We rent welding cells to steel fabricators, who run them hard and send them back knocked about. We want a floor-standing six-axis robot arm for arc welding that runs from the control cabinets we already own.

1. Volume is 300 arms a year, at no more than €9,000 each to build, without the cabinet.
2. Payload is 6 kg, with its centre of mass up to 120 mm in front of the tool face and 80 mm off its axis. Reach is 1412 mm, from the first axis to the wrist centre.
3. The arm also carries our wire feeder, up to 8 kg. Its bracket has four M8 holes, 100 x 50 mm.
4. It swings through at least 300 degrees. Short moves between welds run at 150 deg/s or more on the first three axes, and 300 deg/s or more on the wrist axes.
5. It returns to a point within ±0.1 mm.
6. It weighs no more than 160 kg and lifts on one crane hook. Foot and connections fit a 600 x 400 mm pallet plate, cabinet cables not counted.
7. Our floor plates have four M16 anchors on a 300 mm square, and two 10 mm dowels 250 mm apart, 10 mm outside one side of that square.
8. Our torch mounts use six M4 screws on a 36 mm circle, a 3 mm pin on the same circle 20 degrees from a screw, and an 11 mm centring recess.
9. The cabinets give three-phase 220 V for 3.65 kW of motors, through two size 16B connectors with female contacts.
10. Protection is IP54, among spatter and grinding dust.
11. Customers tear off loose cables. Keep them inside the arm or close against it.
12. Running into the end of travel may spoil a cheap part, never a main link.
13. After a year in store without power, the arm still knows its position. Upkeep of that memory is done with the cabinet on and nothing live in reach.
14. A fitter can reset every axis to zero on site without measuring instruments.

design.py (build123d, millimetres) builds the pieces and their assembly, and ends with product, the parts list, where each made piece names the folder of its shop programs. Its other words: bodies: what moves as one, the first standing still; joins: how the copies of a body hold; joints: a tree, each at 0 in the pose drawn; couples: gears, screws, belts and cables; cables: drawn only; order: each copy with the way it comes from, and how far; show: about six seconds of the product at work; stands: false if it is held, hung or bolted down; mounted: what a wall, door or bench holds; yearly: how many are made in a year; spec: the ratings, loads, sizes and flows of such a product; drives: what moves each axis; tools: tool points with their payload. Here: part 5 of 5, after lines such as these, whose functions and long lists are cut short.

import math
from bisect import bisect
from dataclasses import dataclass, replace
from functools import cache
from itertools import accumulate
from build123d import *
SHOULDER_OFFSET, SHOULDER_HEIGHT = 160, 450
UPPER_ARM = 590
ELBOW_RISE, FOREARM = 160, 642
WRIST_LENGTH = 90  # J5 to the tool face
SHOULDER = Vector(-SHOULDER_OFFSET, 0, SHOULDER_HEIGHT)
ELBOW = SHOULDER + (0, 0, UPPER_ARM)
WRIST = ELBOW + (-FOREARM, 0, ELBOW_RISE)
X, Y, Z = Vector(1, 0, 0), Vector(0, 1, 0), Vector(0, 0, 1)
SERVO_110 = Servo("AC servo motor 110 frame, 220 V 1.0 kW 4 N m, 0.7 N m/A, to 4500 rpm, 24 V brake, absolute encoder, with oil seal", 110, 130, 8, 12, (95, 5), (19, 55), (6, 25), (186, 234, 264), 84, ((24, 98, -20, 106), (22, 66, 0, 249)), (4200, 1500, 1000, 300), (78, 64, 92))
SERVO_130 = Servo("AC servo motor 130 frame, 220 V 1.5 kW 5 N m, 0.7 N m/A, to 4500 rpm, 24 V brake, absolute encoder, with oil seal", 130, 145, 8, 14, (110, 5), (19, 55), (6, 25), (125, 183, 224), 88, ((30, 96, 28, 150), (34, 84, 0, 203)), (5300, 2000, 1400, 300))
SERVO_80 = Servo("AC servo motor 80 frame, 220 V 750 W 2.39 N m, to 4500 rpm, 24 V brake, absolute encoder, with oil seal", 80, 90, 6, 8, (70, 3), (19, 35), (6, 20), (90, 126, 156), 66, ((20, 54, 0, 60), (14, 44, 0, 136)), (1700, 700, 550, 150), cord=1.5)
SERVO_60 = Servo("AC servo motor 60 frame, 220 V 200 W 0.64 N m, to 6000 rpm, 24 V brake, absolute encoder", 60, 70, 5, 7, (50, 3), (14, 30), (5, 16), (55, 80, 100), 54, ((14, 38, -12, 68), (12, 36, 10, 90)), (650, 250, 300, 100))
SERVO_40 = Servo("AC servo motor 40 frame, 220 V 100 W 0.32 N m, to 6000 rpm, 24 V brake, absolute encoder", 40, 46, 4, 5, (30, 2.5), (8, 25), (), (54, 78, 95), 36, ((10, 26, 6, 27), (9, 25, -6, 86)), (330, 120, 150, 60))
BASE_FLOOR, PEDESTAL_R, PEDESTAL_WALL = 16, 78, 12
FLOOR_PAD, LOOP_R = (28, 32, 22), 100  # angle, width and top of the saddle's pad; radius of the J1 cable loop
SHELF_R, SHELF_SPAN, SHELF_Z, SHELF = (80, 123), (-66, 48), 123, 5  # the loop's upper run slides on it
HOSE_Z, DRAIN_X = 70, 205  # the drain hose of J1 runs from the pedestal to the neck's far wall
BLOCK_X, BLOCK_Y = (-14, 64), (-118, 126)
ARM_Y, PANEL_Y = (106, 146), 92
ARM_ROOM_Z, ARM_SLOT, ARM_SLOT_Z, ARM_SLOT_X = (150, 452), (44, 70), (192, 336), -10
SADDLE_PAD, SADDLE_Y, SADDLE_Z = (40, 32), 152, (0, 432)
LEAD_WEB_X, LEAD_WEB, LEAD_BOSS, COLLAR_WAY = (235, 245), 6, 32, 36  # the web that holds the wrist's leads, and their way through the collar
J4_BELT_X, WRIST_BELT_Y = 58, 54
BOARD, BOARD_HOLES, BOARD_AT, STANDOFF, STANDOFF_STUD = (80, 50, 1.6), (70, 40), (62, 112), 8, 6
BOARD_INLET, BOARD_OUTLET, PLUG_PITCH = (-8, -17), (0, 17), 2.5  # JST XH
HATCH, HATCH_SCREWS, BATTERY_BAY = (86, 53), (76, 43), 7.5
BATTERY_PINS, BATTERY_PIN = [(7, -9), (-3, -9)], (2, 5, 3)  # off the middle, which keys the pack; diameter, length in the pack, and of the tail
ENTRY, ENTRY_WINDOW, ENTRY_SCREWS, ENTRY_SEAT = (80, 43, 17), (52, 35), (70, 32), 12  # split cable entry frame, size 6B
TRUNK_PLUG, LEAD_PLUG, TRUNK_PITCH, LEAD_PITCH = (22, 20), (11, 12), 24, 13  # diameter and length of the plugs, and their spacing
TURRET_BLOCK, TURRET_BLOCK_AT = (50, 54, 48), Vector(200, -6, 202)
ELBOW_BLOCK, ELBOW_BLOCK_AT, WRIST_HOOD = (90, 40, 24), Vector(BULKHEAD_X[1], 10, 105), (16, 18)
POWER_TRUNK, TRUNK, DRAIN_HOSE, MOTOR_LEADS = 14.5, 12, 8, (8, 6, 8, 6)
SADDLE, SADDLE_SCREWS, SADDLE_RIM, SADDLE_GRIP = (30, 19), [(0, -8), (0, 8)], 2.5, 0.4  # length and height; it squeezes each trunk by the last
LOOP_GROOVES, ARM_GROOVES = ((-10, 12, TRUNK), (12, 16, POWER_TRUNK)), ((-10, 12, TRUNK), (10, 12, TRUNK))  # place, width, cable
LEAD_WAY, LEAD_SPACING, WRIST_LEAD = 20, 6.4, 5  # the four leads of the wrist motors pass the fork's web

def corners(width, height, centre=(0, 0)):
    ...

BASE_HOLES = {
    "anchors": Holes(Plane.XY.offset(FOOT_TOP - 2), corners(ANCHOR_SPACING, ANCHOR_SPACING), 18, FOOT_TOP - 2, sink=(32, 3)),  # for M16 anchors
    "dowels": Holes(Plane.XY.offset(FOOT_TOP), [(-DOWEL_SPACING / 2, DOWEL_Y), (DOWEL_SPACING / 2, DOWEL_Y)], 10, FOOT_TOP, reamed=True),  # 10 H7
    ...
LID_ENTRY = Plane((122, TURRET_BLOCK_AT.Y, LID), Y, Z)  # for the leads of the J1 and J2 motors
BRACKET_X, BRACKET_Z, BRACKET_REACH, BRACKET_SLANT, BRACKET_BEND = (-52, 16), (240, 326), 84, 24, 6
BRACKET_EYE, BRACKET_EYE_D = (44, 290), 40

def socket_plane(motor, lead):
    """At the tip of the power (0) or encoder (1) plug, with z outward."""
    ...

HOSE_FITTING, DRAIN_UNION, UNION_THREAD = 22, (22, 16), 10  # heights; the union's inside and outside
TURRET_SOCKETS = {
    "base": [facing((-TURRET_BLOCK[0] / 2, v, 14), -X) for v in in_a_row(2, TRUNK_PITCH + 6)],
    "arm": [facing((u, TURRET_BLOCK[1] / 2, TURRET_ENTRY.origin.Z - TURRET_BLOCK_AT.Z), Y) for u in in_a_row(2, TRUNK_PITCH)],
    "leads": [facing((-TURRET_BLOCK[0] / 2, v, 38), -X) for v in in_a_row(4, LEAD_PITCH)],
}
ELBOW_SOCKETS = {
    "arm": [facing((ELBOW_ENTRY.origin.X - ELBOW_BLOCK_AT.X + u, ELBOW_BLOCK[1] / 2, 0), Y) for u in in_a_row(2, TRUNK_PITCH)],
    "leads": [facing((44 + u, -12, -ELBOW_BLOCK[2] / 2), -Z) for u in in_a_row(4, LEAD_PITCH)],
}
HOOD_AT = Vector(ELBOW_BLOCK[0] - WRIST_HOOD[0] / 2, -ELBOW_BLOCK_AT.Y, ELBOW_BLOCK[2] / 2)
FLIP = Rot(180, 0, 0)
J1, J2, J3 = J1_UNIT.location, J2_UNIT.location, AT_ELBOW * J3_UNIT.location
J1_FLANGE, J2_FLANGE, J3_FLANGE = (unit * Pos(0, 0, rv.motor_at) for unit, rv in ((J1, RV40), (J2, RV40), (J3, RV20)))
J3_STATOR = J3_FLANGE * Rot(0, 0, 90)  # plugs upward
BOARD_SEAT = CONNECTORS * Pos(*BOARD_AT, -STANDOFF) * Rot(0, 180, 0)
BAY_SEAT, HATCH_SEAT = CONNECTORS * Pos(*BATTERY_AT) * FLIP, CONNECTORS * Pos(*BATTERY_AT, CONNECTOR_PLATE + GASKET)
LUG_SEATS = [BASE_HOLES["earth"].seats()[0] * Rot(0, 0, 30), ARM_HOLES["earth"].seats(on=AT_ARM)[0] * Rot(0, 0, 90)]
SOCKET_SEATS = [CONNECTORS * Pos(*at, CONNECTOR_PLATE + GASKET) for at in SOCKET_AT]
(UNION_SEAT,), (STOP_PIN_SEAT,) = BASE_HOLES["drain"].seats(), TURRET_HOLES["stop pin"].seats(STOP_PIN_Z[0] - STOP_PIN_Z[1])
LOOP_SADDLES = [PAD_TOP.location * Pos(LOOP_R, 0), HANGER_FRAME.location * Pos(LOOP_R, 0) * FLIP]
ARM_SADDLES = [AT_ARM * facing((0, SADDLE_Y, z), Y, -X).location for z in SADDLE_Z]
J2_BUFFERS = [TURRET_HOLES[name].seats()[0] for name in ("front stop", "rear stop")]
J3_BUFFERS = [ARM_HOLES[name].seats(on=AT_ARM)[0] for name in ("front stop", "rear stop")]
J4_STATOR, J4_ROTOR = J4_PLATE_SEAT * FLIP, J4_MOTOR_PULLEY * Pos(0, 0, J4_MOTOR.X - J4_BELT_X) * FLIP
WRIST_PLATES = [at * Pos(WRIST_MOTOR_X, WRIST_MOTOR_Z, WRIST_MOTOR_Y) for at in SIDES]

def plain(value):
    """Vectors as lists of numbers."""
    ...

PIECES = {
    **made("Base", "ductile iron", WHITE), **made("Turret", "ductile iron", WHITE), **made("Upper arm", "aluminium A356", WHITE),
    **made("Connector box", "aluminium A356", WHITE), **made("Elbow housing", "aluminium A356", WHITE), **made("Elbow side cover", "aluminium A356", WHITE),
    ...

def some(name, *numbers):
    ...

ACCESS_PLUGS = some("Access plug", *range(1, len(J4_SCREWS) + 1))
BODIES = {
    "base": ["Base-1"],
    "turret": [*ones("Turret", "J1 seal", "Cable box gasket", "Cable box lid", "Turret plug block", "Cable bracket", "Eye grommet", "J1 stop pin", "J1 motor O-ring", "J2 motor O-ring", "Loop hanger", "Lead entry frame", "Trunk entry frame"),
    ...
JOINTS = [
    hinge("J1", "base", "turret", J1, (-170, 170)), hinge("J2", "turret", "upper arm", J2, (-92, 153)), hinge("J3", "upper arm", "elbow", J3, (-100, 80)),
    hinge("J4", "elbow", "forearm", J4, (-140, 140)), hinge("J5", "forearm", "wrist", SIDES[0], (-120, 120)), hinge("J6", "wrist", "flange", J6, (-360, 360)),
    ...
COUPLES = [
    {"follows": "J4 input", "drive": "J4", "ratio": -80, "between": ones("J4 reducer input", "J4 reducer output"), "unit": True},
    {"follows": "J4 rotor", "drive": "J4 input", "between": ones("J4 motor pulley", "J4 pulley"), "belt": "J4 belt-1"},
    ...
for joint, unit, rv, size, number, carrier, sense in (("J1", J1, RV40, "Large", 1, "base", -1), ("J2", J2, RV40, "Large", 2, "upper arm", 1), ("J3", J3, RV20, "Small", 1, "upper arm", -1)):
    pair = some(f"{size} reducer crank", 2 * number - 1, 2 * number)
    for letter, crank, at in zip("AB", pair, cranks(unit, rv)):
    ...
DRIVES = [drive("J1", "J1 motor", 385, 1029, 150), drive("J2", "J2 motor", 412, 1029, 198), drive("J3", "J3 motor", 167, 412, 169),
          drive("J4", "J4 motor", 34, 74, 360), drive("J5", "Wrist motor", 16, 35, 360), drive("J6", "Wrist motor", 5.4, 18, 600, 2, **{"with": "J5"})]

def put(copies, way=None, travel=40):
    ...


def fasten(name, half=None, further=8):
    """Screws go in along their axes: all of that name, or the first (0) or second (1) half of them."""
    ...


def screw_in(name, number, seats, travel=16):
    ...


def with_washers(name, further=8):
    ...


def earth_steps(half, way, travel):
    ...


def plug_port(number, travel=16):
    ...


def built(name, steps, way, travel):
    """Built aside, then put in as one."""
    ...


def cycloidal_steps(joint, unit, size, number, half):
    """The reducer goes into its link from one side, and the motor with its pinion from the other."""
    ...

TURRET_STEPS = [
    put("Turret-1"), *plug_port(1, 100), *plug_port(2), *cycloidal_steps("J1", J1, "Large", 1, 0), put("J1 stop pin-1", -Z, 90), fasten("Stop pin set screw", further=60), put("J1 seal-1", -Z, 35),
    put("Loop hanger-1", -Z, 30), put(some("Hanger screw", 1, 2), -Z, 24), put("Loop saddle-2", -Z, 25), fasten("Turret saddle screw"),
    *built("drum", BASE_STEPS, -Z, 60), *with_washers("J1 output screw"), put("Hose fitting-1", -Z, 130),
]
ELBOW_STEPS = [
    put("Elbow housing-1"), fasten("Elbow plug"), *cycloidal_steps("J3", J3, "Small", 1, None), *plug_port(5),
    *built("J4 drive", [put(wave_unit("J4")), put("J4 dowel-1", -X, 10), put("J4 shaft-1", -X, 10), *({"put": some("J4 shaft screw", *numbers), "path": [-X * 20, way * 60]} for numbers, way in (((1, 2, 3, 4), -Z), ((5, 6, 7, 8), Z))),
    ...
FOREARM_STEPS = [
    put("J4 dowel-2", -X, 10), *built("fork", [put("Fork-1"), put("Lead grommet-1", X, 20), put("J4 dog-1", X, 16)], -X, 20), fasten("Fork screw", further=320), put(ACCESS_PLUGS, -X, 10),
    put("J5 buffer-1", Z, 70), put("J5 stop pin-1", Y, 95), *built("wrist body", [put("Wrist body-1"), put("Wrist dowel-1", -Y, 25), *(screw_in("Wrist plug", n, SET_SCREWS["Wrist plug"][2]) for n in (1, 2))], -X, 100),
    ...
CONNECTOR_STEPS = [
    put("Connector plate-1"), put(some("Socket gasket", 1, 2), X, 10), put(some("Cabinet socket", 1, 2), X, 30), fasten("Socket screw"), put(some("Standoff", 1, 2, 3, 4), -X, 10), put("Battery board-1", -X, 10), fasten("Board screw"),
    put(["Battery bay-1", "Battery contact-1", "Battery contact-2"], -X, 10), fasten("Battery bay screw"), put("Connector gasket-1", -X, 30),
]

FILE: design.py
ORDER = [
    {"group": "foot", "steps": TURRET_STEPS}, put("@foot"), *cycloidal_steps("J2", J2, "Large", 2, 1), fasten("Deck plug"), fasten("Deck screw"), *(screw_in("J2 buffer", n, J2_BUFFERS, 20) for n in (1, 2)),
    put("Upper arm-1", Y, 30), *with_washers("J2 output screw"), *plug_port(3), *earth_steps(1, Y, 40), *(screw_in("J3 buffer", n, J3_BUFFERS) for n in (1, 2)),
    *built("elbow", ELBOW_STEPS, -Y, 30), *with_washers("J3 output screw"), *plug_port(4), *FOREARM_STEPS,
    put("Turret plug block-1", Z, 70), fasten("Turret block screw", further=50), put("Cable bracket-1", Y, 15), fasten("Bracket screw"), put("Eye grommet-1", -X, 12),
    put(some("Slot grommet", 1, 2), Y, 12), put(some("Arm saddle", 1, 2), Y, 15), fasten("Arm saddle screw"), put(some("Trunk entry frame", 1, 2), Y, 12), fasten("Trunk entry screw"),
    put("Cable box gasket-1", Z, 10), put("Cable box lid-1", Z, 10), *with_washers("Lid screw"), put("Lead entry frame-1", Z, 12), fasten("Lead entry screw"),
    put("Elbow side gasket-1", -Y, 70), put("Elbow side cover-1", -Y, 70), fasten("Side cover screw"), put("Elbow rear gasket-1", X, 10), put("Elbow rear cover-1", X, 10), *with_washers("Rear cover screw"),
    put("Neck gasket-1", X, 10), put("Connector box-1", X, 20), *with_washers("Neck screw"), *built("connectors", CONNECTOR_STEPS, X, 35), fasten("Connector plate screw"),
    put("Battery pack-1", X, 20), put("Hatch gasket-1", X, 10), put("Battery hatch-1", X, 10), fasten("Hatch screw"),
]


# ---------------------------------------------------------------- harness
def cable(d, *legs, bend=3.3, finish="black rubber"):
    """Straight runs between corners, each rounded to so many diameters, or as far as its runs allow; a leg is a body and the corners that it holds."""
    points = [(body, Vector(p)) for body, *held in legs for p in held]
    runs = [b - a for (_, a), (_, b) in zip(points, points[1:])]
    turns = [0, *(math.tan(math.radians(a.get_angle(b)) / 2) for a, b in zip(runs, runs[1:])), 0]
    allowed = [(run.length - 1) / max(a + b, 0.001) for run, a, b in zip(runs, turns, turns[1:])]
    ways = [run.normalized() for run in runs]
    through = [(*points[0], ways[0])]
    for (body, at), before, after, turn, *limits in zip(points[1:], ways, ways[1:], turns[1:], allowed, allowed[1:]):
        back = min(bend * d, *limits) * turn
        through += [(body, at - before * back, before), (body, at + after * back, after)] if back > 0.5 else [(body, at, after)]
    return {"d": d, "finish": finish, "through": [*through, (*points[-1], ways[-1])]}


def from_(origin, body, *points):
    return body, *(origin + p for p in points)


def round_j1(radius, z, *angles):
    return [Vector(radius, 0, z).rotate(Axis.Z, a) for a in angles]


def plug(frame, motor, lead, way):
    """Where the lead leaves a motor's angled plug."""
    d = motor.sockets[lead][0]
    return (frame * socket_plane(motor, lead).offset(-0.25 * d).location).position + way * 0.4 * d


def through_saddle(seat, groove, *along):
    u, _, d = groove
    return [(seat * Pos(u, v, d / 2 - SADDLE_GRIP)).position for v in along]


def plug_end(origin, face, size):
    return origin + face.offset(size[1]).origin


def trunk(socket, groove, end, service, riser):
    """A service loop lets the connector plate come out by 150 mm. From the base's saddle the trunk lies on the floor, turns up in a bend that rolls as J1 turns,
    comes back over the shelf to the turret's saddle, and rises from there to its plug."""
    (u, _, d), start = groove, (socket * Pos(0, 0, -20)).position
    floor, high, end = BASE_FLOOR + d / 2 + 0.5, SHELF_Z + SHELF + d / 2 + 0.5, plug_end(TURRET_BLOCK_AT, end, TRUNK_PLUG)
    return cable(d, ("base", start, start - X * service[0], *service[1:-1], *through_saddle(LOOP_SADDLES[0], groove, -service[-1], -16, 16, 36), *round_j1(LOOP_R + u + 3, floor, 76, 104, 132, 160), *round_j1(LOOP_R + u + 12, floor, 195)),
                 ("turret", *round_j1(LOOP_R + u + 12, high, 195), *round_j1(LOOP_R + u + 3, high, 160, 130, 100), *through_saddle(LOOP_SADDLES[1], groove, -32, -16, 16, riser[0]), *riser[1:-1], end - X * riser[-1], end), bend=4.5)


def arm_trunk(n):
    """From the turret's plug through the bracket's eye, in which its slack slides, over the axis of J2, up inside the upper arm, and in a long free bow to the elbow."""
    groove, hand = ARM_GROOVES[1 - n], 2 * n - 1
    start, end = plug_end(TURRET_BLOCK_AT, TURRET_SOCKETS["arm"][1 - n], TRUNK_PLUG), plug_end(ELBOW + ELBOW_BLOCK_AT, ELBOW_SOCKETS["arm"][n], TRUNK_PLUG)
    eye, lift, slack, bow = BLOCK_Y[1] + BRACKET_EYE[0] - 6 * hand, BRACKET_EYE[1] + 6 * hand, 235 - 10 * hand, 218
    slot, outside, inside = ARM_SLOT_X + 7 * hand, SADDLE_Y + TRUNK / 2, ARM_Y[0] + 14
    return cable(TRUNK, ("turret", start, start + Y * (ENTRY[2] + 24), (start.X, slack, start.Z), (100, slack, lift), (50, eye, lift), (BRACKET_X[1] - 6, eye, lift), (-40, eye, lift)),
                 ("upper arm", *through_saddle(ARM_SADDLES[0], groove, 7 * hand - 70, -16, 16, 60),
                  *(SHOULDER + (slot, y, z + v) for z, way in zip(ARM_SLOT_Z, (1, -1)) for y, v in ((outside, -30 * way), (inside, 35 * way))[::way]), *through_saddle(ARM_SADDLES[1], groove, -36, -17, 17, 50),
                  (end.X, bow, ELBOW.Z)),
                 ("elbow", (end.X, bow, end.Z), end + Y * (ENTRY[2] + 20), end), bend=8, finish="#dcdcda plastic")


def turret_lead(n, rise, *points):
    start = plug_end(TURRET_BLOCK_AT, TURRET_SOCKETS["leads"][n], LEAD_PLUG)
    return cable(MOTOR_LEADS[n], ("turret", start, *((LID_ENTRY.origin.X, start.Y, z) for z in (start.Z, rise)), *points))


def elbow_lead(d, n, drop, *points):
    start = plug_end(ELBOW_BLOCK_AT, ELBOW_SOCKETS["leads"][n], LEAD_PLUG)
    return cable(d, from_(ELBOW, "elbow", start, (start.X, start.Y, drop), *points))


def wrist_lead(number, lead, y, z):
    """Torsion cable for 360 degrees a metre. Out of the elbow's hood, round into the sleeve, and along the J4 shaft to the fork's web: 140 degrees over 480 mm."""
    end = (WRIST_PLATES[number] * FLIP * socket_plane(SERVO_40, lead).location).position - WRIST
    hood = ELBOW_BLOCK_AT + HOOD_AT + (z, y, WRIST_HOOD[1])
    return cable(WRIST_LEAD, from_(ELBOW, "elbow", hood, (hood.X, y, ELBOW_RISE + z), (J4_BELT_X - 6, y, ELBOW_RISE + z)),
                 from_(WRIST, "forearm", (LEAD_WEB_X[1] + 1, y, z), (LEAD_WEB_X[0] - 16, y, z), end + X * 26, end))


def hoop(d, start, end, **more):
    """A short lead between two terminals on the inside of the connector plate."""
    start, end = start.position, end.position
    height = min(start.X, end.X) - 4 * d
    return cable(d, ("base", start, (height, start.Y, start.Z), (height, end.Y, end.Z), end), **more)


def battery_lead(pole, colour):
    u = BOARD_INLET[0] + (pole - 0.5) * PLUG_PITCH
    return hoop(1.5, BAY_SEAT * Pos(*BATTERY_PINS[pole], BATTERY_BAY + BATTERY_PIN[2]), BOARD_SEAT * Pos(u, BOARD_INLET[1], BOARD[2]), finish=f"{colour} plastic")


def earth_lead(body, lug, *points):
    return cable(3.5, (body, *points, *((lug * Pos(u, 0, 2.5)).position for u in (34, 19))), finish="#7fa830 plastic")


EARTH_PIN, HOSE_START, HOSE_END = (at.position for at in (SOCKET_SEATS[0] * Pos(0, -32, -20), BASE_HOLES["grease"].seats(HOSE_FITTING)[0], UNION_SEAT * Pos(0, 0, -DRAIN_UNION[0])))
J1_PLUGS, J2_PLUGS = [(J1_FLANGE * socket_plane(SERVO_110, 0).location).position, plug(J1_FLANGE, SERVO_110, 1, Y)], [plug(J2_FLANGE, SERVO_130, lead, Y) for lead in (0, 1)]
J3_PLUGS, J4_PLUGS = [plug(J3_STATOR, SERVO_80, lead, X) - ELBOW for lead in (0, 1)], [(J4_STATOR * socket_plane(SERVO_60, lead).location).position - ELBOW for lead in (0, 1)]

# The controller's cabinet is left out. It supplies, through the two sockets on the base:
#   motor power: six servo amplifiers, 3 x 220 V, each behind its fuse; rated / peak 5.7 / 15 A (J1), 7.1 / 15 A (J2), 4 / 12 A (J3), 1.5 / 4.5 A (J4), 1 / 3 A (J5, J6); 3.65 kW in all
#   brakes: 24 V, 3 A in all, one relay output an axis; they close without current
#   encoders: 5 V, 0.9 A in all, one RS-485 pair an axis to its amplifier; the battery board adds 3.6 V, 0.3 mA, while the cabinet is off
#   earth: the power socket earths the connector plate; 2.5 mm2 go on to a screw in the base and, by the trunks, to one in the upper arm; a core in each power lead earths the other links
# Its emergency stop, gate and enabling switches open two contactors before the amplifiers, and drop the brakes.
# Power socket -> power trunk (1 mm2 for J1 and J2, 0.75 for J3, 0.34 for the rest and the brakes) -> turret plug block -> J1 and J2 power leads, and the arm's power trunk
#   -> elbow plug block -> J3, J4, J5 and J6 power leads; each power lead has three phases, earth and the brake's pair.
# Signal socket and battery board -> signal trunk -> the same two blocks -> six encoder leads; each has 5 V, data and battery pairs in a shield.
CABLES = [
    battery_lead(0, "red"), battery_lead(1, "black"), hoop(5, BOARD_SEAT * Pos(*BOARD_OUTLET, BOARD[2]), SOCKET_SEATS[1] * Pos(0, 32, -20)),
    earth_lead("base", LUG_SEATS[0], EARTH_PIN, EARTH_PIN - X * 16, (285, 0, 25), (265, 45, 30), (235, 50, 25), (232, -62, 22), (208, -62, 22), (205, 40, 21), (178, 40, 21), (178, -30, 21)),
    earth_lead("upper arm", LUG_SEATS[1], *(SHOULDER + p for p in ((-17.5, 158, 17), (-17.5, 158, 44), (-38, 136, 44)))),
    cable(DRAIN_HOSE, ("base", HOSE_START, (HOSE_START.X, 0, HOSE_Z), (DRAIN_X, 0, HOSE_END.Z), HOSE_END), finish="#dcdcda plastic"),  # spent grease of J1
    trunk(SOCKET_SEATS[0], LOOP_GROOVES[1], TURRET_SOCKETS["base"][1], (30, (203, 15, 82), (142, 22, 102), (116, -80, 133), (101, -83, 17), 52), (46, 45)),
    trunk(SOCKET_SEATS[1], LOOP_GROOVES[0], TURRET_SOCKETS["base"][0], (15, (201, 38, 103), (123, 42, 102), (76, -67, 113), (80, -62, 24), 49), (66, 39)),
    turret_lead(2, 312, J1_PLUGS[0] + X * 32, J1_PLUGS[0]),
    turret_lead(3, 310, (100, 58, 325), (64, 44, 370), (J1_PLUGS[1].X, 44, J1_PLUGS[1].Z), J1_PLUGS[1]),
    turret_lead(0, 310, (72, -62, 340), (-38, -64, 340), (J2_PLUGS[0].X, -108, J2_PLUGS[0].Z), J2_PLUGS[0]),
    turret_lead(1, 324, (92, -34, 332), (68, -61, 350), (-24, -61, 350), (-48, -64, 380), (J2_PLUGS[1].X, -100, J2_PLUGS[1].Z), J2_PLUGS[1]),
    arm_trunk(0), arm_trunk(1),
    elbow_lead(7, 2, J3_PLUGS[0].Z, (46, J3_PLUGS[0].Y, J3_PLUGS[0].Z), J3_PLUGS[0]),
    elbow_lead(5, 3, 52, (56, -80, 46), (40, J3_PLUGS[1].Y, J3_PLUGS[1].Z), J3_PLUGS[1]),
    elbow_lead(5, 0, 60, (J4_PLUGS[0].X, -6, 58), (J4_PLUGS[0].X, -18, J4_PLUGS[0].Z), J4_PLUGS[0]),
    elbow_lead(5, 1, 50, (J4_PLUGS[1].X, -16, 48), (J4_PLUGS[1].X, -22, J4_PLUGS[1].Z), J4_PLUGS[1]),
    *(wrist_lead(number, lead, *at) for (number, lead), at in zip(((0, 1), (0, 0), (1, 1), (1, 0)), corners(LEAD_SPACING, LEAD_SPACING))),
]


def pose(face, aim, roll):
    """The six angles that bring the tool face to a place, pointing along aim."""
    centre = face - aim * WRIST_LENGTH
    swing, out, up = math.degrees(math.atan2(-centre.Y, -centre.X)), math.hypot(centre.X, centre.Y) - SHOULDER_OFFSET, centre.Z - SHOULDER_HEIGHT
    far, forearm = math.hypot(out, up), math.hypot(FOREARM, ELBOW_RISE)
    lean = math.atan2(out, up) - math.acos((UPPER_ARM**2 + far**2 - forearm**2) / (2 * UPPER_ARM * far))
    pitch = math.degrees(math.atan2(ELBOW_RISE, FOREARM) - math.atan2(up - UPPER_ARM * math.cos(lean), out - UPPER_ARM * math.sin(lean)))
    way = aim.rotate(Axis.Z, -swing).rotate(Axis.Y, pitch)
    twist = math.degrees(math.atan2(-way.Y, -way.Z))
    angles = (swing, math.degrees(lean), pitch - math.degrees(lean), twist, way.get_angle(-X), roll - twist)
    return {f"J{n + 1}": round(angle, 1) for n, angle in enumerate(angles)}


SEAM, TORCH_AIM = [Vector(-900, y, 600) for y in range(450, -451, -150)], Vector(-0.5, -0.2, -1).normalized()
SHOW = [
    {"move": pose(SEAM[0] - TORCH_AIM * 150, TORCH_AIM, -190), "seconds": 1.1},
    {"move": pose(SEAM[0], TORCH_AIM, 0), "seconds": 0.6},
    *({"move": pose(at, TORCH_AIM, 0), "seconds": 0.45, "steady": True} for at in SEAM[1:]),
    {"move": pose(SEAM[-1] - TORCH_AIM * 150, TORCH_AIM, 190), "seconds": 0.6},
    {"move": {f"J{n}": 0 for n in range(1, 7)}, "seconds": 1.1},
]

product = plain({
    "name": "Six-axis welding robot arm, 6 kg, 1412 mm",
    "yearly": 300,
    "pieces": PIECES,
    "bodies": BODIES,
    "joins": [[*pair, "press"] for pair in (("Cable sleeve-1", "J4 shaft-1"), ("J4 seal-1", "Elbow housing-1"), ("J1 seal-1", "Turret-1"), ("Gear seal-1", "Wrist journal-1"),
                                            *((copy, "Fork-1") for copy in ("Lead grommet-1", *ACCESS_PLUGS)))]
    + [["J5 stop pin-1", "Fork-1", "glue"]],  # retaining compound, which also seals its holes
    "joints": JOINTS,
    "couples": COUPLES,
    "drives": DRIVES,
    "tools": [{"on": "Tool flange-1", "at": WRIST - X * WRIST_LENGTH, "payload_kg": 6}],
    "cables": CABLES,
    "order": ORDER,
    "show": SHOW,
    "stands": False,
    "mounted": ["Base-1"],
    "spec": {"grams": 160000, "volts": 220, "watts": 3650, "ip": 54},
})
